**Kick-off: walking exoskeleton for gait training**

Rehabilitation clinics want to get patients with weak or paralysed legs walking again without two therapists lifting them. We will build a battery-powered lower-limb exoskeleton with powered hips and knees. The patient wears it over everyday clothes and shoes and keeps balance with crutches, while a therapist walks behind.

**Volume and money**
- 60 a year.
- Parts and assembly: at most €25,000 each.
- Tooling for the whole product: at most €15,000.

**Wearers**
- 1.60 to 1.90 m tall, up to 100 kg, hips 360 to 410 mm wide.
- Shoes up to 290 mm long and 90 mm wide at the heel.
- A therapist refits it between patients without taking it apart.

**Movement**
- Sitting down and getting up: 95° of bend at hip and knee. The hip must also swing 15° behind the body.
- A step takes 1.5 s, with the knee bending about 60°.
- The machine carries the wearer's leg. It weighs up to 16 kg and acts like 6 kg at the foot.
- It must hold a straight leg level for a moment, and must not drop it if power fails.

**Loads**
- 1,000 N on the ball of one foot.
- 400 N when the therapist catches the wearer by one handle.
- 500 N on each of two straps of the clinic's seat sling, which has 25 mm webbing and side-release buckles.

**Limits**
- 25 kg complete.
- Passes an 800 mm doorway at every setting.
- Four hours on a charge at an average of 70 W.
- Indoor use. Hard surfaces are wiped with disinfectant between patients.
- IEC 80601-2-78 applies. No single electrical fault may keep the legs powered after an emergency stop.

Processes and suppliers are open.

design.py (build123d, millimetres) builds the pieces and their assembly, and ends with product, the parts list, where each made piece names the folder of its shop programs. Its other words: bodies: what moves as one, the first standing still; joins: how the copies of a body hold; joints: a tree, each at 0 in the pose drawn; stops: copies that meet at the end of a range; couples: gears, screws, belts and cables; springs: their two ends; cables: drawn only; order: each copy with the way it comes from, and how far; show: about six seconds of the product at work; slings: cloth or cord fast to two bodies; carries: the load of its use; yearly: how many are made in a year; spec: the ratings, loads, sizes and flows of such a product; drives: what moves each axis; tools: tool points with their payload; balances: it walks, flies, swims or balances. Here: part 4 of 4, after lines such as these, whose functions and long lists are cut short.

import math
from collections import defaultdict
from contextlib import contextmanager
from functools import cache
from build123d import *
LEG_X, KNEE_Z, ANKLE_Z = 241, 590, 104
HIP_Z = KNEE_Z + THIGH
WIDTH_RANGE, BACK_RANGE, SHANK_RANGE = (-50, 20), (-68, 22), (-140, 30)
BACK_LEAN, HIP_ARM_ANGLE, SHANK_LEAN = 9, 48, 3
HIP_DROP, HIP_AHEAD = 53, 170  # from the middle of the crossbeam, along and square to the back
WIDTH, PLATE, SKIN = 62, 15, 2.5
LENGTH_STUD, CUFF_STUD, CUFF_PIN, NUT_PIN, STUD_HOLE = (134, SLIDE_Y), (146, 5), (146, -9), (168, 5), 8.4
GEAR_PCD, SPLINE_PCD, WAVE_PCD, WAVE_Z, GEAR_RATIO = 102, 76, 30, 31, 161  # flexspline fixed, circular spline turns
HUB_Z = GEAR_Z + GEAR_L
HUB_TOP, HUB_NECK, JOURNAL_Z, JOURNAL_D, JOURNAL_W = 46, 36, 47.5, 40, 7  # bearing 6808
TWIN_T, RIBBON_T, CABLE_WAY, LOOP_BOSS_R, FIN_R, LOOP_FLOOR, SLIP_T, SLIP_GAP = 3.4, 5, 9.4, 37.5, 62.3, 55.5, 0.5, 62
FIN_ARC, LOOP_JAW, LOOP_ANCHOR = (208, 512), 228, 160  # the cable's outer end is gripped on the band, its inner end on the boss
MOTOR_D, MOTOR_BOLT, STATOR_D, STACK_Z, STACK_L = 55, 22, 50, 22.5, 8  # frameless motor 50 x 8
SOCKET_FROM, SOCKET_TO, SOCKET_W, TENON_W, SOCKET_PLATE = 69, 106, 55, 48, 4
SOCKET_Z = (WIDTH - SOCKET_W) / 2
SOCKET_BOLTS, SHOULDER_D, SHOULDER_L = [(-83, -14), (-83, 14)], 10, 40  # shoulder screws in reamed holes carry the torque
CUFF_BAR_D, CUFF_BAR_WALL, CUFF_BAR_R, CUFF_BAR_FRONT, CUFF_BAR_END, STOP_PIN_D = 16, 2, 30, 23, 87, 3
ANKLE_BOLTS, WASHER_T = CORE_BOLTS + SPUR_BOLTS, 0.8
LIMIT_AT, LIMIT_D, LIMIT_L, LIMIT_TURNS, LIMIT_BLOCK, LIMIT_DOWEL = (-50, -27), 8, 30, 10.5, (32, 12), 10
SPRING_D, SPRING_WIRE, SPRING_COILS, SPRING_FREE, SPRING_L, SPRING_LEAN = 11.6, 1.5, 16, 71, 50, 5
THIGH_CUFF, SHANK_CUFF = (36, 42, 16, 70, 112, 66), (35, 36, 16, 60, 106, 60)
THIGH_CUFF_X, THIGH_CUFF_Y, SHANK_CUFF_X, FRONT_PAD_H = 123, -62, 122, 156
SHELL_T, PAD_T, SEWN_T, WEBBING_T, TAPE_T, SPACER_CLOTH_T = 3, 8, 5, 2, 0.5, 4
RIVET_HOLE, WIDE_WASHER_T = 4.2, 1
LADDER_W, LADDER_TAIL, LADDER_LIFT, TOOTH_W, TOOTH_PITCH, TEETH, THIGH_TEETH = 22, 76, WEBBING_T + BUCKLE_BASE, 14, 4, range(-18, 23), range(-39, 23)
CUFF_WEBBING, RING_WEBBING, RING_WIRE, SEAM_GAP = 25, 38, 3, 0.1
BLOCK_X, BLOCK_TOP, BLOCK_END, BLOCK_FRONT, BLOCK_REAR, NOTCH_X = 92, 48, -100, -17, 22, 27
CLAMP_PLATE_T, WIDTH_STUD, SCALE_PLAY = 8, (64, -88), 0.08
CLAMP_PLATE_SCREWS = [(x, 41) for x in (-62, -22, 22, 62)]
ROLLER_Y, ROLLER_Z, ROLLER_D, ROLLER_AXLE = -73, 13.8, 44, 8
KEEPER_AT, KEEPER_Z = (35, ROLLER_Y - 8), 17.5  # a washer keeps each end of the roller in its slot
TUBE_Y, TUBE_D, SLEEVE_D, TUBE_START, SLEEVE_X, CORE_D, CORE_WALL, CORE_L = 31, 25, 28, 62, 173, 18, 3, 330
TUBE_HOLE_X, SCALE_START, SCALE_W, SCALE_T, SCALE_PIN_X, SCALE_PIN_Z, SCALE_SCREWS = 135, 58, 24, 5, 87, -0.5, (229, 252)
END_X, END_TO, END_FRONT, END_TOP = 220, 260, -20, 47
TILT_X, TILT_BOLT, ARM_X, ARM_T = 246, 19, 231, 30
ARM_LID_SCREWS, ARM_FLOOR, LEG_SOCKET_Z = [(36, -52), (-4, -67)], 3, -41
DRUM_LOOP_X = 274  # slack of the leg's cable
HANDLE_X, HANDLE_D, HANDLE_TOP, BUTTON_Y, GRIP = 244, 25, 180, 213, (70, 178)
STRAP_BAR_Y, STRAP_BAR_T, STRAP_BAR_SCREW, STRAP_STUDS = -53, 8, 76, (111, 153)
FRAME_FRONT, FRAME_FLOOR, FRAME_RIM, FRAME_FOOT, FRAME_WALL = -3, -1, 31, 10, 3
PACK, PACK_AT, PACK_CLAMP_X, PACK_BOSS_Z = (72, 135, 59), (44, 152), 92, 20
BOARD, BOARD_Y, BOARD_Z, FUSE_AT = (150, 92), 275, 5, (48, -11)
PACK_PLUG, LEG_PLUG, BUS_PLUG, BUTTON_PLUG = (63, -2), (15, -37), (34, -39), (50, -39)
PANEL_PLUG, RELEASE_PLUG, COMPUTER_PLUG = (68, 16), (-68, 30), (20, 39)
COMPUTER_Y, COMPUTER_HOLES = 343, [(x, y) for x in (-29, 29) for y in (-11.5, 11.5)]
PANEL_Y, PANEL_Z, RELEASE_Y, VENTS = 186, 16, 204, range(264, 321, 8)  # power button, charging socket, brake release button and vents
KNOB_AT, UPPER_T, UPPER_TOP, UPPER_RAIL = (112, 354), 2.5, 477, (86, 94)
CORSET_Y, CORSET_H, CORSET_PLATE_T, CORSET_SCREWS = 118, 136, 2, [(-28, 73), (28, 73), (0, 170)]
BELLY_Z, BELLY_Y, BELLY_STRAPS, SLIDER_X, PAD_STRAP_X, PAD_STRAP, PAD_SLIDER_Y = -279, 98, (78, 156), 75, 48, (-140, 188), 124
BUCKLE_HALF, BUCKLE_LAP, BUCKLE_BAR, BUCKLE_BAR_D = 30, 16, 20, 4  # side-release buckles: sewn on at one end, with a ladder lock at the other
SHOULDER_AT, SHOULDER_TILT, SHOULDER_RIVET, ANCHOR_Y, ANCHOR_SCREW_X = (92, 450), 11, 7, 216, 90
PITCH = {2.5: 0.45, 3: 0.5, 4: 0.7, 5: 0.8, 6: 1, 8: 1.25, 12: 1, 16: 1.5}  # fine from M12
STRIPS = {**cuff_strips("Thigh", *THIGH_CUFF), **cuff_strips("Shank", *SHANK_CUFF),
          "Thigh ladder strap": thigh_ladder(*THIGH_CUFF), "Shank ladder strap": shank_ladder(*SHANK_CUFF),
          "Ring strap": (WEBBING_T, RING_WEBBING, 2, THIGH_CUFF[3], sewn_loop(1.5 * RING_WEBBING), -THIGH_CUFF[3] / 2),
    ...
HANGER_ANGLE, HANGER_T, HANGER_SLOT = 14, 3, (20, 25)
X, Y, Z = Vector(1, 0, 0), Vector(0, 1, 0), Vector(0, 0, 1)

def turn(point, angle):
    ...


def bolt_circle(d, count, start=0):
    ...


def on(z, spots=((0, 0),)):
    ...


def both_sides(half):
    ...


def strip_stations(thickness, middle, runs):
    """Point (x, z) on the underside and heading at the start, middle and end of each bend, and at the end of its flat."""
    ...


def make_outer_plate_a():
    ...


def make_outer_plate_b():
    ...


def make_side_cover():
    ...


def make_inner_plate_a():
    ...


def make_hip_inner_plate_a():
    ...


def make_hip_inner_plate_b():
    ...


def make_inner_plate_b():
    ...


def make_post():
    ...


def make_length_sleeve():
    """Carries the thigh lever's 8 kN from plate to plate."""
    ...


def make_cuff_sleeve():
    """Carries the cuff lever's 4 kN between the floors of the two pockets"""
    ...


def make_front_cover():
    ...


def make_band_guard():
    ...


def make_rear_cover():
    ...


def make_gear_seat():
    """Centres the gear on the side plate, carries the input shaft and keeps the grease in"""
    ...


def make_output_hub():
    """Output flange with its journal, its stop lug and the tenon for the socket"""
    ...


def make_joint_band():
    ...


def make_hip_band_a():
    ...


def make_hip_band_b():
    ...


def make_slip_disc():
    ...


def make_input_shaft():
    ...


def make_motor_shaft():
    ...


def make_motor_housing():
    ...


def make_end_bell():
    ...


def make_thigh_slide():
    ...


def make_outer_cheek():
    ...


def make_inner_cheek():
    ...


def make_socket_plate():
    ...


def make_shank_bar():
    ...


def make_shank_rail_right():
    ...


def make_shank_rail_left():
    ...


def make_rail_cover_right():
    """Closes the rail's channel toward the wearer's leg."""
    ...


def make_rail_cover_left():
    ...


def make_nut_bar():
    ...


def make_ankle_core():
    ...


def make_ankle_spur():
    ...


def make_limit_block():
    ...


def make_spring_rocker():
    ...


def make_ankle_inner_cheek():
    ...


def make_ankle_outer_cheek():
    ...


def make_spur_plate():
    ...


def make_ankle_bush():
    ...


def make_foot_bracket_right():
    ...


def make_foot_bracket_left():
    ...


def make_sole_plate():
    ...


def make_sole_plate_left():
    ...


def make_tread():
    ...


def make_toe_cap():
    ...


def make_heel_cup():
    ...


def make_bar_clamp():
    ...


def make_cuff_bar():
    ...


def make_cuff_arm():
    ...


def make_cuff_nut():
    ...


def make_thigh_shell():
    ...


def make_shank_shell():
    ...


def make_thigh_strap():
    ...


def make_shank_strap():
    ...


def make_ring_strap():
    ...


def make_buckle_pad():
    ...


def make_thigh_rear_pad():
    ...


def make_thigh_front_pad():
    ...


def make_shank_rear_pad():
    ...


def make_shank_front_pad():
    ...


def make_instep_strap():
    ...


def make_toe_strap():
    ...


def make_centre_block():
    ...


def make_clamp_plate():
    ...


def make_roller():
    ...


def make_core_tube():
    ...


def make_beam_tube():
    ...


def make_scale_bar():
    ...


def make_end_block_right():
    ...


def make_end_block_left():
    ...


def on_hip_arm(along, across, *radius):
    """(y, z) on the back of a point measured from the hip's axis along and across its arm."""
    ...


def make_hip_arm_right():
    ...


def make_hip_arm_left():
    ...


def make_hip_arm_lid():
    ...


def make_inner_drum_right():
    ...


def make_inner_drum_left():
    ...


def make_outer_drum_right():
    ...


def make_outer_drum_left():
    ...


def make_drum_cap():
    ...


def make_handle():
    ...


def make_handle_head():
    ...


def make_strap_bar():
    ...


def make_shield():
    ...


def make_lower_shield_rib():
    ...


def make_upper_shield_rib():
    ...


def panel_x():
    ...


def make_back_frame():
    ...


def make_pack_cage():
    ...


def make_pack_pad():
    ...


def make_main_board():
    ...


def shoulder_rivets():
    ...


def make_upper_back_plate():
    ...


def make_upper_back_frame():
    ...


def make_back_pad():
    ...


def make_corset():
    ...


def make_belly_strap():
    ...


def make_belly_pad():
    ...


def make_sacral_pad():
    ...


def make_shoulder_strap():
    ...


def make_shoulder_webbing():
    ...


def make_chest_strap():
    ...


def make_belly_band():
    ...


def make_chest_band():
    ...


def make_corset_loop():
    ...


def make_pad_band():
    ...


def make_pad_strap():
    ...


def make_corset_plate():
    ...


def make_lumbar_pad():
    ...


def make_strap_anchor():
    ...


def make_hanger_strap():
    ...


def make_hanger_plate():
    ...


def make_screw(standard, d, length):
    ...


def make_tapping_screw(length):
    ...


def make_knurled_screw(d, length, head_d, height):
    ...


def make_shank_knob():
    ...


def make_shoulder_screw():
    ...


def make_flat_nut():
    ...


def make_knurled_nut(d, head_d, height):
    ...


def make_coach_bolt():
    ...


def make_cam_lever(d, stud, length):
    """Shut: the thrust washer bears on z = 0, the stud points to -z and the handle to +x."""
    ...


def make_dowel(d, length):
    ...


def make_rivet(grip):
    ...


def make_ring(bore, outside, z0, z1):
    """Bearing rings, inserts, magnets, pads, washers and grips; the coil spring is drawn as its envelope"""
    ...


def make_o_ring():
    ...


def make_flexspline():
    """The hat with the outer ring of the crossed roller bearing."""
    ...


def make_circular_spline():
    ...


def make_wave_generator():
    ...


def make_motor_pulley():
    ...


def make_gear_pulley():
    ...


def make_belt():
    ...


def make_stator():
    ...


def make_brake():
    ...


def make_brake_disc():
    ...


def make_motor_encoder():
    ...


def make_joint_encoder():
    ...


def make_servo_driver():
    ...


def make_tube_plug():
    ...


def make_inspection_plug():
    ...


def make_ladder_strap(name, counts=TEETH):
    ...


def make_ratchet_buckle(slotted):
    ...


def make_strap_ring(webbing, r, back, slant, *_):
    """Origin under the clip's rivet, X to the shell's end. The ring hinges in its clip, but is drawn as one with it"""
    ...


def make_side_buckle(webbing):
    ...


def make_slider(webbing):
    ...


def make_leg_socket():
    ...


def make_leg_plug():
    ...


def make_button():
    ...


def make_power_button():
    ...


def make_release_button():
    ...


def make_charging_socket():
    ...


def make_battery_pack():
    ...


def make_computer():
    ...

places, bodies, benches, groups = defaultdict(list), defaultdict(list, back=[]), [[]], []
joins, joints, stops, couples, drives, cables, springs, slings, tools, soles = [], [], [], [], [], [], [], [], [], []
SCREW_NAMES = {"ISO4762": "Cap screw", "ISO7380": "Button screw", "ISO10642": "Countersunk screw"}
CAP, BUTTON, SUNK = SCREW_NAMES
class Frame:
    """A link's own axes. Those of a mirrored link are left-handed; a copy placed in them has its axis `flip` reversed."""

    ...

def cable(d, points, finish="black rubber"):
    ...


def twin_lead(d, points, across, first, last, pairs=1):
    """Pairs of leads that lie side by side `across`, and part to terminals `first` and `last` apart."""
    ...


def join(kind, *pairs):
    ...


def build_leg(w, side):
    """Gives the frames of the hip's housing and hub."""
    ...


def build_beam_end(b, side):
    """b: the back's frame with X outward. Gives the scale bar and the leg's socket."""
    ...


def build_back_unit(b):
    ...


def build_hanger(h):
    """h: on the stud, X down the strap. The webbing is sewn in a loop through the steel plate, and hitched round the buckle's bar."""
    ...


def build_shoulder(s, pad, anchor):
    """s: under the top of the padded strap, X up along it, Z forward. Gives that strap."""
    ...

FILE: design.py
def build_harness(b, pad, plate):
    """Where webbing is sewn to a buckle, its loop round the buckle's bar is left out"""
    corset = b.fit("Corset", "back", [(0, CORSET_Y, FRAME_FRONT)], -Z, -X, travel=20)
    inside = FRAME_FRONT - SPACER_CLOTH_T - CORSET_PLATE_T
    spreader = b.fit("Corset plate", "back", on(inside), way=-Z)
    b.screw(BUTTON, 4, 12, "back", on(inside, CORSET_SCREWS), -Z)
    join("glue", (b.fit("Lumbar pad", "back", on(inside - PAD_T), way=-Z), spreader))
    bar, buckles = strip_stations(WEBBING_T, *STRIPS["Belly strap"][3:5])[-1][0][0], []
    for s in (1, -1):
        z = BELLY_Z + bar.Y + BUCKLE_BAR
        bands = b.fit("Belly band", "back", [(s * (bar.X - WEBBING_T), y, z + BUCKLE_HALF - BUCKLE_LAP) for y in BELLY_STRAPS], X * s, Z, travel=15)
        loop = b.fit("Corset loop", "back", [(s * (bar.X - WEBBING_T), CORSET_Y - CORSET_H / 2, z)], X * s, Y, travel=15)
        buckles.append(b.fit("Belly buckle", "back", [(s * bar.X, y, z) for y in BELLY_STRAPS], X * s, -Z, travel=15))
        join("sew", *((band, corset) for band in (loop, *bands)), *zip(buckles[-1], bands))
    belts = b.fit("Belly strap", "back", [(0, y, BELLY_Z) for y in BELLY_STRAPS], in_place="threaded")
    for belt, y, *pair in zip(belts, BELLY_STRAPS, *buckles):
        join("tie", *((belt, buckle) for buckle in pair))
        join("clamp", *((clip, belt) for clip in b.fit("Belly slider", "back", on(BELLY_Z, both_sides([(SLIDER_X, y)])), -Z)))
    # The front of the seat sling is buckled to the two straps that hang from the belly pad.
    uprights = b.fit("Pad strap", "back", on(BELLY_Z + WEBBING_T, both_sides([(PAD_STRAP_X, PAD_STRAP[0])])), x=Y, travel=10)
    join("clamp", *zip(b.fit("Pad slider", "back", on(BELLY_Z + WEBBING_T, both_sides([(PAD_STRAP_X, PAD_SLIDER_Y)])), -Z, Y), uprights))
    tape = b.fit("Pad band", "back", [(0, BELLY_Y, BELLY_Z + 2 * WEBBING_T - TAPE_T)], travel=20)
    belly = b.fit("Belly pad", "back", [(0, BELLY_Y, BELLY_Z + 2 * WEBBING_T)], travel=20)
    join("sew", (tape, belly), *((upright, other) for upright in uprights for other in (belly, *belts)))

    anchor = b.fit("Strap anchor", "back", [(0, ANCHOR_Y, FRAME_FRONT)], -Z)
    b.screw(BUTTON, 4, 8, "back", on(FRAME_FRONT - WEBBING_T, both_sides([(ANCHOR_SCREW_X, ANCHOR_Y)])), -Z)
    face, straps = FRAME_FRONT - UPPER_T - SEWN_T, []
    for s, spot in zip((1, -1), shoulder_rivets()):
        up = Y.rotate(Axis.Z, s * SHOULDER_TILT)
        straps.append(build_shoulder(b.sub((s * SHOULDER_AT[0], SHOULDER_AT[1], face), up, up.cross(Z), -Z), pad, anchor))
        rivet = b.fit("Rivet 4x11.5", "upper back", on(face - SPACER_CLOTH_T, [spot]), -Z, travel=15)
        join("stake", (rivet, straps[-1]), (rivet, plate))
    *_, (high, _), (low, _) = strip_stations(SPACER_CLOTH_T, *STRIPS["Shoulder strap"][3:5])[1]
    chest = b.sub((0, SHOULDER_AT[1] + turn((0, (high.X + low.X) / 2), SHOULDER_TILT)[1], face - high.Y), -X, Y, -Z)
    middle = STRIPS["Chest strap"][3] / 2 + BUCKLE_BAR
    band = chest.fit("Chest band", "upper back", [(middle + BUCKLE_HALF - BUCKLE_LAP, 0, 0)])
    buckle = chest.fit("Chest buckle", "upper back", [(middle, 0, WEBBING_T)], x=-X)
    webbing = chest.fit("Chest strap", "upper back", in_place="threaded")
    join("sew", (webbing, straps[0]), (band, straps[1]), (buckle, band))
    join("tie", (webbing, buckle))


def build_robot():
    world = Frame()
    up, rear = Z.rotate(Axis.X, -BACK_LEAN), -Y.rotate(Axis.X, -BACK_LEAN)
    b = world.sub(Z * HIP_Z + up * HIP_DROP + rear * HIP_AHEAD, X, up, rear)
    sides = {"right": (world, b), "left": (world.sub(x=-X), b.sub(x=-X))}
    centre = b.fit("Centre block", "back")
    join("glue", *((core, centre) for core in b.fit("Core tube", "back", [(0, y, 0) for y in (-TUBE_Y, TUBE_Y)], X, Z, travel=CORE_L)))
    scale_bars, sockets = {}, {}
    for side, (_, half) in sides.items():
        with half.group(f"{side} beam end", X, 120):
            scale_bars[side], sockets[side] = build_beam_end(half, side)
    pins = {side: half.screw(CAP, 4, 20, "back", [(SCALE_PIN_X, 0, SCALE_PIN_Z)], -Z) for side, (_, half) in sides.items()}
    b.fit("Roller", "back", [(0, ROLLER_Y, ROLLER_Z)], X, way=Z)
    b.fit("Wide washer M4", "back", on(KEEPER_Z, both_sides([KEEPER_AT])))
    b.screw(BUTTON, 4, 8, "back", on(KEEPER_Z + WIDE_WASHER_T, both_sides([KEEPER_AT])))
    plate = b.fit("Clamp plate", "back", on(BLOCK_REAR))
    b.screw(BUTTON, 5, 16, "back", on(BLOCK_REAR + CLAMP_PLATE_T, CLAMP_PLATE_SCREWS))
    b.fit("Clamp lever", "back", on(BLOCK_REAR + CLAMP_PLATE_T, both_sides([WIDTH_STUD])), x=Y)
    bar_front = BLOCK_FRONT - STRAP_BAR_T
    strap_bar = b.fit("Strap bar", "back", [(0, STRAP_BAR_Y, bar_front)], way=-Z)
    b.screw(BUTTON, 5, 16, "back", on(bar_front, both_sides([(STRAP_BAR_SCREW, STRAP_BAR_Y)])), -Z)
    join("glue", (b.fit("Sacral pad", "back", [(0, STRAP_BAR_Y, bar_front)], -Z), strap_bar))
    for side, (_, half) in sides.items():
        half.joint(f"{side} pelvic width", "slide", "back", f"{side} beam end", (BLOCK_X, 0, 0), X, WIDTH_RANGE, [[scale_bars[side], pins[side]]] * 2, holds_by=[plate, scale_bars[side]])
        hanger = half.sub((STRAP_STUDS[1], STRAP_BAR_Y, BLOCK_FRONT), -Y.rotate(Axis.Z, HANGER_ANGLE), X.rotate(Axis.Z, HANGER_ANGLE))
        with hanger.group(f"{side} hanger", X):
            build_hanger(hanger)
        for piece, x, lift in zip(("Spare stud", "Strap stud"), STRAP_STUDS, (0, HANGER_T)):
            half.fit(piece, "back", [(x, STRAP_BAR_Y, BLOCK_FRONT + lift)], travel=11)
    build_harness(b, *build_back_unit(b))

    for side, (w, half) in sides.items():
        slide, arm, thigh = f"{side} beam end", f"{side} hip arm", f"{side} upper thigh"
        with w.group(f"{side} leg", -Z.rotate(Axis.X, HIP_ARM_ANGLE), 45):
            hip, hub = build_leg(w, side)
        hub.fit("Shoulder screw", arm, on(SOCKET_Z, SOCKET_BOLTS), -Z, travel=58)
        join("press", (half.fit("Leg plug", arm, [(ARM_X + ARM_T - ARM_FLOOR, 0, LEG_SOCKET_Z)], -X, path=[half.way(v) for v in (X * -7, (0, 4, -10), (0, 19, -13), X * -25)]), sockets[side]))
        lid = half.sub((ARM_X - 1.5, 0, 0), Y, Z, X)
        lid.fit("Hip arm lid", arm, on(0 if lid.right_handed else 1.5), way=-Y.rotate(Axis.Z, HIP_ARM_ANGLE + BACK_LEAN), travel=70, flip="z")
        lid.screw(BUTTON, 3, 6, arm, on(0, ARM_LID_SCREWS), -Z)
        # Power and bus: down between the packs and through the lower tube to the socket in the hip arm; a loop in the drum takes up the width setting.
        cable(TWIN_T, half.route("back", (LEG_PLUG[0], BOARD_Y + LEG_PLUG[1], 22), (5, 220, 22), (2.8, 190, 16), (2.8, 90, 18), (2.8, 50, 18), (2.8, 10, 18), (-1, -16, 17), (-1, -30, 8), (14, -TUBE_Y, 0), (50, -TUBE_Y, 0), (160, -TUBE_Y, 0))
              + half.route(slide, (225, -TUBE_Y - 2, 0), (260, -TUBE_Y - 2, 0), *((DRUM_LOOP_X, *turn((TUBE_Y, 0), a)) for a in range(155, -70, -44))) + half.route(arm, (ARM_X + ARM_T, 0, LEG_SOCKET_Z)))
        cable(TWIN_T, half.route("back", (BUS_PLUG[0], BOARD_Y + BUS_PLUG[1], 13), (30, 233, 26), (16, 228, 27), (5, 220, 22)))  # its signal cores
        # The leg's own tail: from its plug down through the hub to the band's jaw, round the spiral to the boss, and behind the slip disc to the hip's driver.
        level, behind, outside = (HUB_TOP + LOOP_FLOOR) / 2, (LOOP_FLOOR + WIDTH - SKIN) / 2, FIN_R - RIBBON_T / 2
        first, last = HIP_ARM_ANGLE + LOOP_JAW + 24, 720 + LOOP_ANCHOR - 60
        spiral = [turn((outside - 1.8 * RIBBON_T * (a - first) / 330, 0), a) for a in range(first, last - 20, 20)]
        to_anchor = [turn((LOOP_BOSS_R + out, 0), LOOP_ANCHOR + a) for out, a in ((5.5, -80), (3.5, -60), (1.5, -40), (-3, -20), (-4.7, 0))]
        cable(TWIN_T, half.route(arm, (241, 0, LEG_SOCKET_Z - 9), (239, 6, -58), (235, *on_hip_arm(123, 0)))
              + hub.route(arm, (-SOCKET_TO, 0, 37.5), (-86, 0, 37.7), (-70, 0, 41.5), (-59.5, -3, 45.5), (-53, -11, 49.5), (*turn((56, 0), 204), level), *on(level, [turn((outside, 0), LOOP_JAW + a) for a in (-7, 7)]))
              + hip.route(thigh, *on(level, spiral + to_anchor), (*turn((34, 0), LOOP_ANCHOR + 25), level + 2), *on(behind - 0.2, [turn((r, 0), LOOP_ANCHOR + a) for r, a in ((41, 55), (48, 80), (50, 105), (50, 130), (51, 155), (55, 178))]),
                          (64, -2, 57.2), (72, 16, 52), (84, 27, 51), (100, 29, 51), (120, 29, 50), (146, 24, 48), (158, 18, 44), (161, 16, 35)))
        # The button's lead is a coiled cord where it runs in the upper tube; it is drawn straight
        contacts = 2 if side == "right" else 1
        twin_lead(1.2, half.route("back", (BUTTON_PLUG[0], BOARD_Y + BUTTON_PLUG[1], 9), (50, 234, 18), (40, 226, 17), (20, 225, 14), (8, 222, 10), (2, 195, 9.5), (2, 90, 10), (2, 50, 13), (1, 36, 12), (3, TUBE_Y, 4), (14, TUBE_Y, 0), (50, TUBE_Y, 0), (160, TUBE_Y, 0))
              + half.route(slide, (222, TUBE_Y - 3, 0), (236, TUBE_Y - 3, 0), (HANDLE_X, TUBE_Y + 6, 0), (HANDLE_X, 70, 0), (HANDLE_X, HANDLE_TOP, 0), (HANDLE_X, BUTTON_Y - 8, -1)), rear, half.way(X * 5 / contacts), rear * 7 / contacts, contacts)
        twin_lead(3.5, half.route("back", (60, PACK_AT[1] + PACK[1] / 2, 20), (61, 236, 29), (PACK_PLUG[0], 262, 33), (PACK_PLUG[0], BOARD_Y + PACK_PLUG[1], 19)), half.way(X), half.way(X * 10), half.way(X * 7.2))
        twin_lead(2, half.route("back", (panel_x() - 16, PANEL_Y, PANEL_Z), (88, 193, PANEL_Z), (87, 220, 18), (83, 272, 22), (75, 288, 24), (PANEL_PLUG[0], BOARD_Y + PANEL_PLUG[1], 9)), rear, rear * 5, up * (7.5 if side == "right" else 4))
    twin_lead(1.2, b.route("back", (panel_x() - 16, PANEL_Y + 3.5, PANEL_Z), (92, 197, PANEL_Z), (92, 220, 20), (82, 266, 28), (76, 292, 29), (PANEL_PLUG[0], BOARD_Y + PANEL_PLUG[1], 13)), rear, rear * 5, up * 2.5)  # the power button's lamp
    twin_lead(1.2, b.route("back", (16 - panel_x(), RELEASE_Y, PANEL_Z), (-92, 212, PANEL_Z), (-92, 236, 20), (-82, 266, 28), (-77, 298, 29), (RELEASE_PLUG[0], BOARD_Y + RELEASE_PLUG[1], 9)), rear, rear * 5, up * 2.5)
    cable(2, b.route("back", (20, COMPUTER_Y - 11.5, 15), (20, 328, 23), (20, 317, 23), (COMPUTER_PLUG[0], BOARD_Y + COMPUTER_PLUG[1], 14)), "grey plastic")


build_robot()


def copies(name, piece):
    return [place * piece for place in places[name]]


if __name__ == "__main__":
    assembly = Compound(children=[
        *copies("Centre block", make_centre_block()),  # Centre block
        *copies("Core tube", make_core_tube()),  # Core tube
        *copies("End block right", make_end_block_right()),  # End block right
        *copies("Dowel 10x20", make_dowel(10, 20)),  # Dowel 10x20
        *copies("Hip arm right", make_hip_arm_right()),  # Hip arm right
        *copies("Hip arm lid", make_hip_arm_lid()),  # Hip arm lid
        *copies("Button screw M3x6", make_screw(BUTTON, 3, 6)),  # Button screw M3x6
        *copies("Cap screw M8x50", make_screw(CAP, 8, 50)),  # Cap screw M8x50
        *copies("Scale bar", make_scale_bar()),  # Scale bar
        *copies("Inner drum right", make_inner_drum_right()),  # Inner drum right
        *copies("Button screw M4x8", make_screw(BUTTON, 4, 8)),  # Button screw M4x8
        *copies("Beam tube", make_beam_tube()),  # Beam tube
        *copies("Outer drum right", make_outer_drum_right()),  # Outer drum right
        *copies("Drum cap", make_drum_cap()),  # Drum cap
        *copies("Handle", make_handle()),  # Handle
        *copies("Grip", make_ring(HANDLE_D + 0.1, 32, 0, GRIP[1] - GRIP[0])),  # Grip
        *copies("Handle head", make_handle_head()),  # Handle head
        *copies("Emergency button", make_button()),  # Emergency button
        *copies("End block left", make_end_block_left()),  # End block left
        *copies("Hip arm left", make_hip_arm_left()),  # Hip arm left
        *copies("Inner drum left", make_inner_drum_left()),  # Inner drum left
        *copies("Outer drum left", make_outer_drum_left()),  # Outer drum left
        *copies("Stop button", make_button()),  # Stop button
        *copies("Cap screw M4x20", make_screw(CAP, 4, 20)),  # Cap screw M4x20
        *copies("Roller", make_roller()),  # Roller
        *copies("Wide washer M4", make_ring(4.3, 12, 0, WIDE_WASHER_T)),  # Wide washer M4
        *copies("Clamp plate", make_clamp_plate()),  # Clamp plate
        *copies("Button screw M5x16", make_screw(BUTTON, 5, 16)),  # Button screw M5x16
        *copies("Clamp lever", make_cam_lever(6, 22, 68)),  # Clamp lever
        *copies("Strap bar", make_strap_bar()),  # Strap bar
        *copies("Sacral pad", make_sacral_pad()),  # Sacral pad
        *copies("Hanger strap", make_hanger_strap()),  # Hanger strap
        *copies("Seat buckle", make_side_buckle(25)),  # Seat buckle
        *copies("Spare stud", make_knurled_screw(6, 6, 16, 6)),  # Spare stud
        *copies("Strap stud", make_knurled_screw(6, 10, 16, 6)),  # Strap stud
        *copies("Back frame", make_back_frame()),  # Back frame
        *copies("Cap screw M6x20", make_screw(CAP, 6, 20)),  # Cap screw M6x20
        *copies("Power button", make_power_button()),  # Power button
        *copies("Charging socket", make_charging_socket()),  # Charging socket
        *copies("Release button", make_release_button()),  # Release button
        *copies("Main board", make_main_board()),  # Main board
        *copies("Cap screw M3x8", make_screw(CAP, 3, 8)),  # Cap screw M3x8
        *copies("Computer", make_computer()),  # Computer
        *copies("Cap screw M2.5x6", make_screw(CAP, 2.5, 6)),  # Cap screw M2.5x6
        *copies("Battery pack", make_battery_pack()),  # Battery pack
        *copies("Pack pad", make_pack_pad()),  # Pack pad
        *copies("Pack cage", make_pack_cage()),  # Pack cage
        *copies("Cap screw M4x12", make_screw(CAP, 4, 12)),  # Cap screw M4x12
        *copies("Shield", make_shield()),  # Shield
        *copies("Lower shield rib", make_lower_shield_rib()),  # Lower shield rib
        *copies("Insert M4", make_ring(4, 5, -6, 0)),  # Insert M4
        *copies("Upper shield rib", make_upper_shield_rib()),  # Upper shield rib
        *copies("Countersunk screw M4x10", make_screw(SUNK, 4, 10)),  # Countersunk screw M4x10
        *copies("Upper back frame", make_upper_back_frame()),  # Upper back frame
        *copies("Insert M6", make_ring(6, 7, -8, 0)),  # Insert M6
        *copies("Upper back plate", make_upper_back_plate()),  # Upper back plate
        *copies("Coach bolt", make_coach_bolt()),  # Coach bolt
        *copies("Back knob", make_knurled_nut(5, 14, 12)),  # Back knob
        *copies("Back pad", make_back_pad()),  # Back pad
        *copies("Corset", make_corset()),  # Corset
        *copies("Corset plate", make_corset_plate()),  # Corset plate
        *copies("Button screw M4x12", make_screw(BUTTON, 4, 12)),  # Button screw M4x12
        *copies("Lumbar pad", make_lumbar_pad()),  # Lumbar pad
        *copies("Belly strap", make_belly_strap()),  # Belly strap
        *copies("Belly pad", make_belly_pad()),  # Belly pad
        *copies("Belly band", make_belly_band()),  # Belly band
        *copies("Belly buckle", make_side_buckle(38)),  # Belly buckle
        *copies("Strap anchor", make_strap_anchor()),  # Strap anchor
        *copies("Shoulder strap", make_shoulder_strap()),  # Shoulder strap
        *copies("Rivet 4x11.5", make_rivet(11.5)),  # Rivet 4x11.5
        *copies("Outer plate A", make_outer_plate_a()),  # Outer plate A
        *copies("Bearing 686 outer ring", make_ring(8.6, 13, 0, 5)),  # Bearing 686 outer ring
        *copies("Bearing 686 inner ring", make_ring(6, 8.2, 0, 5)),  # Bearing 686 inner ring
        *copies("Belt", make_belt()),  # Belt
        *copies("Flexspline", make_flexspline()),  # Flexspline
        *copies("Circular spline", make_circular_spline()),  # Circular spline
        *copies("Wave generator", make_wave_generator()),  # Wave generator
        *copies("Input shaft", make_input_shaft()),  # Input shaft
        *copies("Gear seat", make_gear_seat()),  # Gear seat
        *copies("Bearing 688 outer ring", make_ring(11, 16, 0, 5)),  # Bearing 688 outer ring
        *copies("Bearing 688 inner ring", make_ring(8, 10.6, 0, 5)),  # Bearing 688 inner ring
        *copies("Gear pulley", make_gear_pulley()),  # Gear pulley
        *copies("Motor housing", make_motor_housing()),  # Motor housing
        *copies("Stator", make_stator()),  # Stator
        *copies("Motor shaft", make_motor_shaft()),  # Motor shaft
        *copies("Rotor", make_ring(10, 30, STACK_Z - 1, STACK_Z + STACK_L + 1)),  # Rotor
        *copies("End bell", make_end_bell()),  # End bell
        *copies("Brake", make_brake()),  # Brake
        *copies("Brake disc", make_brake_disc()),  # Brake disc
        *copies("Encoder magnet", make_ring(0, 6, 0, 2.5)),  # Encoder magnet
        *copies("Motor encoder", make_motor_encoder()),  # Motor encoder
        *copies("Cap screw M3x20", make_screw(CAP, 3, 20)),  # Cap screw M3x20
        *copies("Motor pulley", make_motor_pulley()),  # Motor pulley
        *copies("Cap screw M4x30", make_screw(CAP, 4, 30)),  # Cap screw M4x30
        *copies("O-ring", make_o_ring()),  # O-ring
        *copies("Output hub", make_output_hub()),  # Output hub
        *copies("Joint band", make_joint_band()),  # Joint band
        *copies("Countersunk screw M3x6", make_screw(SUNK, 3, 6)),  # Countersunk screw M3x6
        *copies("Cap screw M4x10", make_screw(CAP, 4, 10)),  # Cap screw M4x10
        *copies("Servo driver", make_servo_driver()),  # Servo driver
        *copies("Post", make_post()),  # Post
        *copies("Length sleeve", make_length_sleeve()),  # Length sleeve
        *copies("Cuff sleeve", make_cuff_sleeve()),  # Cuff sleeve
        *copies("Countersunk screw M5x25", make_screw(SUNK, 5, 25)),  # Countersunk screw M5x25
        *copies("Front cover", make_front_cover()),  # Front cover
        *copies("Rear cover", make_rear_cover()),  # Rear cover
        *copies("Inner plate A", make_inner_plate_a()),  # Inner plate A
        *copies("Joint encoder", make_joint_encoder()),  # Joint encoder
        *copies("Bearing 6808 outer ring", make_ring(44.6, 52, 0, JOURNAL_W)),  # Bearing 6808 outer ring
        *copies("Bearing 6808 inner ring", make_ring(JOURNAL_D, 44.5, 0, JOURNAL_W)),  # Bearing 6808 inner ring
        *copies("Tapping screw 2.9x19", make_tapping_screw(19)),  # Tapping screw 2.9x19
        *copies("Inspection plug", make_inspection_plug()),  # Inspection plug
        *copies("Thigh slide", make_thigh_slide()),  # Thigh slide
        *copies("Countersunk screw M5x12", make_screw(SUNK, 5, 12)),  # Countersunk screw M5x12
        *copies("Outer plate B", make_outer_plate_b()),  # Outer plate B
        *copies("Inner plate B", make_inner_plate_b()),  # Inner plate B
        *copies("Thigh lever", make_cam_lever(8, 75, 95)),  # Thigh lever
        *copies("Knurled nut M8", make_knurled_nut(8, 32, 13.5)),  # Knurled nut M8
        *copies("Cuff arm", make_cuff_arm()),  # Cuff arm
        *copies("Cuff lever", make_cam_lever(6, 76, 65)),  # Cuff lever
        *copies("Cuff nut", make_cuff_nut()),  # Cuff nut
        *copies("Dowel 6x20", make_dowel(6, 20)),  # Dowel 6x20
        *copies("Thigh shell", make_thigh_shell()),  # Thigh shell
        *copies("Button screw M5x10", make_screw(BUTTON, 5, 10)),  # Button screw M5x10
        *copies("Thigh strap", make_thigh_strap()),  # Thigh strap
        *copies("Thigh rear pad", make_thigh_rear_pad()),  # Thigh rear pad

        *copies("Thigh buckle", make_ratchet_buckle(True)),  # Thigh buckle
        *copies("Rivet 4x5", make_rivet(5)),  # Rivet 4x5
        *copies("Thigh front pad", make_thigh_front_pad()),  # Thigh front pad
        *copies("Inner cheek", make_inner_cheek()),  # Inner cheek
        *copies("Socket plate", make_socket_plate()),  # Socket plate
        *copies("Outer cheek", make_outer_cheek()),  # Outer cheek
        *copies("Countersunk screw M3x10", make_screw(SUNK, 3, 10)),  # Countersunk screw M3x10
        *copies("Shank bar", make_shank_bar()),  # Shank bar
        *copies("Bar clamp", make_bar_clamp()),  # Bar clamp
        *copies("Cap screw M5x20", make_screw(CAP, 5, 20)),  # Cap screw M5x20
        *copies("Shank rail right", make_shank_rail_right()),  # Shank rail right
        *copies("Nut bar", make_nut_bar()),  # Nut bar
        *copies("Shank lever", make_cam_lever(5, 30, 52)),  # Shank lever
        *copies("Ankle outer cheek", make_ankle_outer_cheek()),  # Ankle outer cheek
        *copies("Dowel 10x24", make_dowel(10, 24)),  # Dowel 10x24
        *copies("Ankle core", make_ankle_core()),  # Ankle core
        *copies("Ankle spur", make_ankle_spur()),  # Ankle spur
        *copies("Foot bracket right", make_foot_bracket_right()),  # Foot bracket right
        *copies("Ankle bush", make_ankle_bush()),  # Ankle bush
        *copies("Toe spring", make_ring(SPRING_D - 2 * SPRING_WIRE, SPRING_D, 0, SPRING_L)),  # Toe spring
        *copies("Ankle inner cheek", make_ankle_inner_cheek()),  # Ankle inner cheek
        *copies("Washer M4", make_ring(4.3, 9, 0, WASHER_T)),  # Washer M4
        *copies("Button screw M4x25", make_screw(BUTTON, 4, 25)),  # Button screw M4x25
        *copies("Spur plate", make_spur_plate()),  # Spur plate
        *copies("Countersunk screw M3x8", make_screw(SUNK, 3, 8)),  # Countersunk screw M3x8
        *copies("Limit screw", make_knurled_screw(LIMIT_D, LIMIT_L, 19, 12)),  # Limit screw
        *copies("Sole plate", make_sole_plate()),  # Sole plate
        *copies("Heel cup", make_heel_cup()),  # Heel cup
        *copies("Instep strap", make_instep_strap()),  # Instep strap
        *copies("Foot buckle", make_ratchet_buckle(False)),  # Foot buckle
        *copies("Toe strap", make_toe_strap()),  # Toe strap
        *copies("Tread", make_tread()),  # Tread
        *copies("Dowel 6x55", make_dowel(6, 55)),  # Dowel 6x55
        *copies("Ankle lever", make_cam_lever(6, 63, 53)),  # Ankle lever
        *copies("Cuff bar", make_cuff_bar()),  # Cuff bar
        *copies("Stop pin", make_dowel(STOP_PIN_D, 22)),  # Stop pin
        *copies("Tube plug", make_tube_plug()),  # Tube plug
        *copies("Shank shell", make_shank_shell()),  # Shank shell
        *copies("Shank strap", make_shank_strap()),  # Shank strap
        *copies("Shank rear pad", make_shank_rear_pad()),  # Shank rear pad
        *copies("Shank buckle", make_ratchet_buckle(True)),  # Shank buckle
        *copies("Shank front pad", make_shank_front_pad()),  # Shank front pad
        *copies("Shank knob", make_shank_knob()),  # Shank knob
        *copies("Shank rail left", make_shank_rail_left()),  # Shank rail left
        *copies("Foot bracket left", make_foot_bracket_left()),  # Foot bracket left
        *copies("Hip inner plate A", make_hip_inner_plate_a()),  # Hip inner plate A
        *copies("Hip inner plate B", make_hip_inner_plate_b()),  # Hip inner plate B
        *copies("Hip band A", make_hip_band_a()),  # Hip band A
        *copies("Hip band B", make_hip_band_b()),  # Hip band B
        *copies("Side cover", make_side_cover()),  # Side cover
        *copies("Band guard", make_band_guard()),  # Band guard
        *copies("Rail cover right", make_rail_cover_right()),  # Rail cover right
        *copies("Rail cover left", make_rail_cover_left()),  # Rail cover left
        *copies("Toe cap", make_toe_cap()),  # Toe cap
        *copies("Hanger plate", make_hanger_plate()),  # Hanger plate
        *copies("Shoulder webbing", make_shoulder_webbing()),  # Shoulder webbing
        *copies("Chest strap", make_chest_strap()),  # Chest strap
        *copies("Chest band", make_chest_band()),  # Chest band
        *copies("Pad strap", make_pad_strap()),  # Pad strap
        *copies("Leg socket", make_leg_socket()),  # Leg socket
        *copies("Leg plug", make_leg_plug()),  # Leg plug
        *copies("Shoulder screw", make_shoulder_screw()),  # Shoulder screw
        *copies("Thigh ladder strap", make_ladder_strap("Thigh ladder strap", THIGH_TEETH)),  # Thigh ladder strap
        *copies("Shank ladder strap", make_ladder_strap("Shank ladder strap")),  # Shank ladder strap
        *copies("Instep ladder strap", make_ladder_strap("Instep ladder strap")),  # Instep ladder strap
        *copies("Toe ladder strap", make_ladder_strap("Toe ladder strap")),  # Toe ladder strap
        *copies("Shoulder buckle", make_side_buckle(25)),  # Shoulder buckle
        *copies("Chest buckle", make_side_buckle(20)),  # Chest buckle
        *copies("Belly slider", make_slider(38)),  # Belly slider
        *copies("Pad slider", make_slider(20)),  # Pad slider
        *copies("Encoder target", make_ring(0, 14, 0, 2.5)),  # Encoder target
        *copies("Knurled nut M6", make_flat_nut()),  # Knurled nut M6
        *copies("Tube pin", make_dowel(4, 8)),  # Tube pin
        *copies("Dowel 6x14", make_dowel(6, 14)),  # Dowel 6x14
        *copies("Rivet 4x6", make_rivet(6)),  # Rivet 4x6
        *copies("Button screw M2.5x5", make_screw(BUTTON, 2.5, 5)),  # Button screw M2.5x5
        *copies("Button screw M5x25", make_screw(BUTTON, 5, 25)),  # Button screw M5x25
        *copies("Countersunk screw M4x20", make_screw(SUNK, 4, 20)),  # Countersunk screw M4x20
        *copies("Sole plate left", make_sole_plate_left()),  # Sole plate left
        *copies("Limit block", make_limit_block()),  # Limit block
        *copies("Dowel 5x24", make_dowel(5, 24)),  # Dowel 5x24
        *copies("Spring rocker", make_spring_rocker()),  # Spring rocker
        *copies("Thigh ring", make_strap_ring(CUFF_WEBBING, *THIGH_CUFF)),  # Thigh ring
        *copies("Shank ring", make_strap_ring(CUFF_WEBBING, *SHANK_CUFF)),  # Shank ring
        *copies("Wide ring", make_strap_ring(RING_WEBBING, *THIGH_CUFF)),  # Wide ring
        *copies("Ring strap", make_ring_strap()),  # Ring strap
        *copies("Corset loop", make_corset_loop()),  # Corset loop
        *copies("Pad band", make_pad_band()),  # Pad band
        *copies("Buckle pad", make_buckle_pad()),  # Buckle pad
        *copies("Slip disc", make_slip_disc()),  # Slip disc
        *copies("Tapping screw 2.9x13", make_tapping_screw(13)),  # Tapping screw 2.9x13
    ])


def made(material, finish, *names, **more):
    return {name: {"folder": name.lower().replace(" ", "_"), "material": material, "finish": finish, **more} for name in names}


def bought(name, material, finish, grams, *threads):
    return {"bought": name, "material": material, "finish": finish, "grams": grams, **({"threads": threads} if threads else {})}


def thread(male, d, start, end):
    return {"male": male, "d": d, "pitch": PITCH[d], "from": start, "to": end}


def with_stud(name, finish, grams, d, length):
    return bought(name, "stainless steel 304", finish, grams, thread(True, d, [0, 0, 0], [0, 0, -length]))


def stride(seconds, right, left):
    """Hip, knee and ankle of each leg."""
    return {"move": {f"{side} {joint}": angle for side, leg in (("right", right), ("left", left)) for joint, angle in zip(("hip", "knee", "ankle"), leg)}, "seconds": seconds}


BLACK, GRAPHITE, CLOTH, BLACK_PLASTIC = "#2b2c30 anodised aluminium", "#4a4846 anodised aluminium", "#1e1e20 fabric", "#2b2c30 plastic"
GEAR = "strain wave reducer SHD-25-160-2SH with crossed roller bearing, 47 N m, 123 N m peak"
MOTOR = "frameless brushless motor 50 x 8, 24 V 210 W, 0.30 N m, 0.96 N m peak, with thermistor"
BRAKE = "spring-applied brake 48 x 14, 24 V 7 W, 0.62 N m"
STRIKE, STAND, PUSH, SWING, STAIR = (18, 6, -4), (0, 0, 0), (-12, 3, 15), (34, 62, 8), (68, 84, 10)

product = {
    "name": "ExoAtlet II lower-limb exoskeleton",
    "yearly": 60,
    "pieces": {
        **made("aluminium 6061-T6", BLACK, "Outer plate A", "Outer plate B", "Inner plate A", "Inner plate B", "Hip inner plate A", "Hip inner plate B", "Side cover", "Outer cheek", "Inner cheek", "Socket plate", "Shank rail right", "Shank rail left",
               "Ankle core", "Ankle spur", "Ankle inner cheek", "Ankle outer cheek", "Centre block", "Hip arm lid", "Back frame", "Corset plate", "Shank shell"),
        **made("aluminium 6061-T6", GRAPHITE, "Clamp plate", "Scale bar", "Thigh shell"),
        **made("aluminium 6061-T6", "aluminium", "Gear seat", "Motor housing", "End bell", "Post", "Spur plate", "Band guard"),
        **made("aluminium 7075-T6", "aluminium", "Length sleeve", "Cuff sleeve"),
        **made("aluminium 7075-T6", BLACK, "Output hub", "Thigh slide", "Shank bar", "Hip arm right", "Hip arm left", "Core tube", "Sole plate", "Sole plate left", "Bar clamp", "Cuff arm", "Upper back plate", "Strap bar"),
        **made("aluminium 7075-T6", GRAPHITE, "Beam tube"),
        **made("aluminium 7075-T6", GRAPHITE, "Handle", threads=[thread(True, 16, [0, 0, -2.5], [0, 0, -12])]),
        **{name: piece for side, s in (("right", 1), ("left", -1)) for name, piece in made("aluminium 7075-T6", BLACK, f"End block {side}", threads=[
            thread(False, 16, [s * HANDLE_X, END_TOP, 0], [s * HANDLE_X, END_TOP - 14.5, 0])]).items()},
        **made("alloy steel 42CrMo4", "blackened steel", "Input shaft", "Motor shaft", "Cuff bar", "Limit block", "Spring rocker"),
        **made("stainless steel 420", "stainless steel", "Foot bracket right", "Foot bracket left"),
        **made("stainless steel 304", "stainless steel", "Nut bar", "Cuff nut"),
        **made("stainless steel 304", "blackened steel", "Hanger plate"),
        **made("spring steel", "blackened steel", "Toe spring"),
        **made("phosphor bronze", "bronze", "Ankle bush"),
        **made("acetal (POM)", "#4a4846 plastic", "Roller"),
        **made("ABS", "#55524f plastic", "Shield"),
        **made("PA12", BLACK_PLASTIC, "Front cover", "Rear cover", "Heel cup", "Inner drum right", "Inner drum left", "Outer drum right", "Outer drum left", "Drum cap", "Handle head",
               "Lower shield rib", "Upper shield rib", "Pack cage", "Upper back frame", "Rail cover right", "Rail cover left", "Toe cap"),
        **made("PA12", "#2f7fa8 plastic", "Joint band", "Hip band A", "Hip band B"),
        **made("PET", "white plastic", "Slip disc"),
        **made("rubber", "black rubber", "Tread"),
        **made("foam", "black foam", "Pack pad"),
        **made("fabric", CLOTH, "Thigh strap", "Shank strap", "Instep strap", "Toe strap", "Belly strap", "Belly band", "Strap anchor", "Hanger strap", "Shoulder strap", "Corset",
               "Shoulder webbing", "Chest strap", "Chest band", "Pad strap", "Ring strap", "Buckle pad", "Corset loop", "Pad band"),
        # Foam that is sold with a knitted cover on both faces.
        **made("foam", CLOTH, "Thigh rear pad", "Thigh front pad", "Shank rear pad", "Shank front pad", "Back pad", "Lumbar pad", "Belly pad", "Sacral pad"),
        **made("FR4", "green", "Main board"),
        **{name: {"bought": f"{standard} {name.split()[-1]}"} for standard, kind in SCREW_NAMES.items() for name in places if name.startswith(kind)},
        **{name: {"bought": f"{standard} {name.split()[-1]}"} for standard, kind in (("ISO2338", "Dowel"), ("RIVET", "Rivet"), ("TAPPING", "Tapping")) for name in places if name.startswith(kind)},
        **{f"Button screw {size}": {"bought": f"ISO7380 {size}", "finish": "stainless steel"} for size in ("M2.5x5", "M3x6", "M5x25")},
        "Countersunk screw M3x10": {"bought": "ISO10642 M3x10", "finish": "stainless steel"},
        **{f"Bearing {number} {ring} ring": {"bought": f"BEARING {number}"} for number in (686, 688) for ring in ("inner", "outer")},
        **{f"Bearing 6808 {ring} ring": bought("sealed ball bearing 6808-2RS 40 x 52 x 7", "bearing steel 100Cr6", "steel", grams) for ring, grams in (("inner", 14), ("outer", 19))},
        "Rivet 4x6": {"bought": "RIVET 4x6", "finish": "stainless steel"}, "Washer M4": {"bought": "ISO7089 M4"}, "Insert M4": {"bought": "INSERT M4x6"}, "Insert M6": {"bought": "INSERT M6x8"},
        "O-ring": {"bought": "ORING 64x1.5"}, "Encoder magnet": {"bought": "MAGNET 6x2.5"},
        "Charging socket": with_stud("keyed push-pull panel socket M12x1, 2 poles, 15 A", "stainless steel", 10, 12, 10),
        "Flexspline": bought(GEAR, "steel", "steel", 440),
        "Circular spline": bought(GEAR, "steel", "steel", 360, *(thread(False, 4, [x, y, HUB_Z], [x, y, HUB_Z - 9]) for x, y in bolt_circle(SPLINE_PCD, 12, 15))),
        "Wave generator": bought(GEAR, "steel", "steel", 110, *(thread(False, 3, [x, y, WAVE_Z], [x, y, WAVE_Z + 6.3]) for x, y in bolt_circle(WAVE_PCD, 4))),
        "Stator": bought(MOTOR, "steel", "copper", 60), "Rotor": bought(MOTOR, "steel", "steel", 27),
        "Brake": bought(BRAKE, "steel", "blackened steel", 108), "Brake disc": bought(BRAKE, "steel", "steel", 12),
        "Motor pulley": bought("timing pulley 3MGT, 25 teeth, flanged, 8 mm D-bore", "aluminium", "aluminium", 8),
        "Gear pulley": bought("timing pulley 3MGT, 30 teeth, 8 mm D-bore", "aluminium", "aluminium", 9),
        "Belt": bought("timing belt GT3 285-3MGT-6", "rubber", "black rubber", 4),
        "Motor encoder": bought("absolute inductive encoder module, 5 V, 12 bit", "FR4", "green plastic", 5),
        "Encoder target": bought("target disc 14 for an inductive encoder", "FR4", "copper", 1),
        "Joint encoder": bought("absolute magnetic encoder module, 5 V, 14 bit", "aluminium", "green plastic", 7, *(thread(False, 3, [0, y, WIDTH - 3], [0, y, WIDTH - 6.5]) for y in (-11, 11))),
        "Servo driver": bought("servo drive module 24 V, 15 A, 30 A peak, CAN, logic supply, safe torque off, brake output with override, two encoder inputs", "aluminium", "green plastic", 36),
        "Wide washer M4": bought("washer ISO 7093 4.3 x 12 x 1", "stainless steel 304", "stainless steel", 0.8),
        "Leg socket": bought("keyed panel socket, 2 poles of 30 A and 5 of 3 A", "PA6", "yellow plastic", 4),
        "Leg plug": bought("keyed angled plug, 2 poles of 30 A and 5 of 3 A", "PA6", "yellow plastic", 5),
        "Tube plug": bought("ribbed plug for tube 16 x 2, ribs 12.6", "LDPE", "black plastic", 0.7),
        "Inspection plug": bought("blanking plug 9.5", "LDPE", "black plastic", 0.3),
        "Thigh lever": with_stud("cam lever with M8 screw, 95 long", "#1f2024 paint", 85, 8, 75),
        "Cuff lever": with_stud("cam lever with M6 screw cut to 76, 65 long", "#1f2024 paint", 42, 6, 76),
        "Clamp lever": with_stud("cam lever with M6x22 screw, 68 long", "#38383a paint", 32, 6, 22),
        "Ankle lever": with_stud("cam lever with M6x63 screw, 53 long", "#1f2024 paint", 35, 6, 63),
        "Shank lever": with_stud("cam lever with M5 screw, 52 long", "#1f2024 paint", 20, 5, 30),
        **{name: bought(kind, "stainless steel 304", "stainless steel", grams, thread(True, 8, [0, 0, -SHOULDER_L], [0, 0, -SHOULDER_L - 13])) for name, kind, grams in (
            ("Shank knob", "knurled shoulder screw 10 x 40, thread M8 with locking patch", 50), ("Shoulder screw", "shoulder screw ISO 7379 10 x 40, thread M8", 39))},
        "Coach bolt": with_stud("cup head bolt with short square neck M5x16", "stainless steel", 4, 5, 16),
        "Back knob": bought("knurled nut M5", "stainless steel 304", "stainless steel", 10, thread(False, 5, [0, 0, 0], [0, 0, 12])),
        "Limit screw": bought("knurled stop screw M8x30 with a flat end, hardened to 45 HRC, with locking patch", "alloy steel 42CrMo4", "blackened steel", 31, thread(True, LIMIT_D, [0, 0, 0], [0, 0, -LIMIT_L])),
        "Spare stud": with_stud("knurled screw M6x6", "blackened steel", 8, 6, 6),
        "Strap stud": with_stud("knurled screw M6x10 with locking patch", "blackened steel", 9, 6, 10),
        "Knurled nut M8": bought("knurled nut M8", "aluminium", BLACK, 19, thread(False, 8, [0, 0, 0], [0, 0, 13.5])),
        "Knurled nut M6": bought("flat knurled nut M6", "stainless steel 304", "blackened steel", 10, thread(False, 6, [0, 0, 0], [0, 0, 6])),
        "Tube pin": bought("spring pin ISO 8752 4x8", "spring steel", "steel", 0.5),
        "Stop pin": bought("spring pin ISO 8752 3x22", "spring steel", "steel", 0.7),
        "Thigh buckle": bought("ratchet buckle for a 22 mm ladder strap, with a slot for 25 mm webbing, 800 N", "aluminium", BLACK, 20),
        "Shank buckle": bought("ratchet buckle for a 22 mm ladder strap, with a slot for 25 mm webbing, 800 N", "aluminium", "aluminium", 20),
        "Foot buckle": bought("plastic ratchet buckle for a 22 mm ladder strap", "PA6", "black plastic", 12),
        **{f"{kind} ladder strap": bought(f"toothed ladder strap 22 x {length}, pitch 4, 800 N", "TPU", "black plastic", grams)
           for kind, length, grams in (("Thigh", 315, 18), ("Shank", 275, 16), ("Instep", 230, 13), ("Toe", 210, 12))},
        **{f"{kind} ring": bought(f"welded triangle ring for {width} mm webbing, wire 3, with roller and rivet-on clip, 1 kN", "stainless steel 304", "blackened steel", grams)
           for kind, width, grams in (("Thigh", CUFF_WEBBING, 10), ("Shank", CUFF_WEBBING, 10), ("Wide", RING_WEBBING, 11))},
        **{f"{kind} buckle": bought(f"adjustable side-release buckle {width}", "acetal (POM)", "black plastic", grams)
           for kind, width, grams in (("Belly", 38, 18), ("Seat", 25, 12), ("Shoulder", 25, 12), ("Chest", 20, 8))},
        "Belly slider": bought("webbing slider clip 38", "acetal (POM)", "black plastic", 4),
        "Pad slider": bought("webbing slider clip 20", "acetal (POM)", "black plastic", 2),
        "Grip": bought("foam rubber grip 25 x 32", "rubber", "#38383a rubber", 18),
        "Emergency button": bought("emergency stop switch 16 mm, latching, two normally closed contacts, snap-in, 30 V 3 A", "PA6", "#d0283c plastic", 15),
        "Stop button": bought("push button switch 16 mm, snap-in, 30 V 3 A", "PA6", "#38383a plastic", 12),
        "Power button": with_stud("latching push switch M12 with status lamp, 36 V 3 A", "stainless steel", 9, 12, 10),
        "Release button": with_stud("momentary push switch M12 with guard ring, 36 V 3 A", "stainless steel", 9, 12, 10),
        "Battery pack": bought("lithium-ion battery pack 7S3P of 15 A power cells, 25.55 V 8.55 Ah, 30 A, with protection board and thermistor", "PVC", "blue plastic", 1080),
        "Computer": bought("single-board computer 65 x 30 with Wi-Fi and Bluetooth, 5 V 2 W", "FR4", "green plastic", 12),
    },
    "bodies": bodies, "joins": joins, "joints": joints, "stops": stops, "couples": couples, "drives": drives, "springs": springs, "slings": slings, "tools": tools,
    "balances": True,  # it walks, but it is the wearer who keeps the balance, with crutches
    # Rails. PACK: both packs in parallel, 25.55 V (21 to 29.4), 60 A at most.
    # DRIVE, one for each leg: PACK through that leg's 30 A fuse and 30 A relay to its XT60. Hip and knee at peak torque and 70 degrees a second draw 20 A from a low pack;
    # the two drivers share a limit of 24 A by giving up speed. A diode takes braking energy back to the packs.
    # At rest a bleeder empties DRIVE, so a stuck relay shows as the packs' full voltage. The controller then precharges it from behind the leg's fuse for half a second,
    # and shuts the relay only if it has risen to 90%.
    # LOGIC: PACK through a slow 3 A fuse and the power button, for the drivers' logic and encoders; 5 V 1 A for computer, lamp and beeper, 3.3 V for controller, tilt sensor and CAN.
    # COILS: LOGIC through one contact of the emergency button, for the relays alone. It enters no leg, so no short there keeps the motors powered.
    # SAFE: LOGIC through its other contact, for the drivers' safe-torque-off inputs and the brakes (1.2 A), so the button stops the legs even if a relay sticks.
    # The controller reads SAFE and both DRIVE rails, and refuses to start with a stuck relay. The stop button is another of its inputs.
    # RELEASE: PACK through a slow 3 A fuse of its own and the guarded release button. While a therapist holds it, it opens the brakes, with the power off, LOGIC's fuse blown or after an emergency stop;
    # the controller stops walking at 21 V, which leaves the charge for it.
    # CHARGE: 29.4 V from the charging socket through a 10 A fuse to PACK.
    # Each leg's cable is of fine-stranded TPE cores for drag chains: a twin of 2.5 mm2 for DRIVE and ground, and a ribbon of 0.25 mm2 in the order LOGIC, CAN pair, RELEASE, SAFE.
    # Each of the ribbon's three supplies has a fast fuse for that leg, so a chafed core costs neither the other cores nor the other leg.
    # It goes from the main board by the plug in the hip arm to the hip's driver; the wavy cord, of the same cores in thin FEP, goes on to the knee's, which ends the bus.
    # Plug housings are fitted after a cable is threaded, and a cable's cores are drawn as one
    # Each driver (30 A peak) feeds its motor (9 A, 27 A peak in the winding; red lead) and its brake (0.3 A; yellow) and reads both encoders (grey), which tell it if the belt slips.
    "cables": cables,
    "order": groups + benches[0],
    "show": [stride(0.7, SWING, STAND), stride(0.7, STRIKE, PUSH), stride(0.7, STAND, SWING), stride(0.7, PUSH, STRIKE),
             stride(0.9, STAIR, STAND), stride(0.8, STRIKE, PUSH), stride(0.9, STAND, STAIR), stride(0.8, STAND, STAND)],
    "carries": [{"on": soles, "newtons": 1000}],
    # The loads: a therapist who catches the wearer by one handle, the hip's peak torque at the thigh cuff and the knee's at the shank cuff, and half the wearer in the seat sling.
    "spec": {"grams": 25000, "volts": 25.55, "watts": 70, "run_hours": 4,
             "loads": [{"on": "Handle-1", "newtons": 400, "way": [0, -1, 0]}, {"on": "Cuff arm-1", "newtons": 400, "way": [0, -1, 0], "at": [THIGH_CUFF_X, THIGH_CUFF_Y, KNEE_Z + CUFF_STUD[0]]},
                       {"on": "Thigh shell-1", "newtons": 400, "way": [0, 1, 0]}, {"on": "Shank shell-1", "newtons": 820, "way": [0, 1, 0]},
                       {"on": "Hanger plate-1", "newtons": 500, "way": [0, 0.5, -0.87]}]},
}
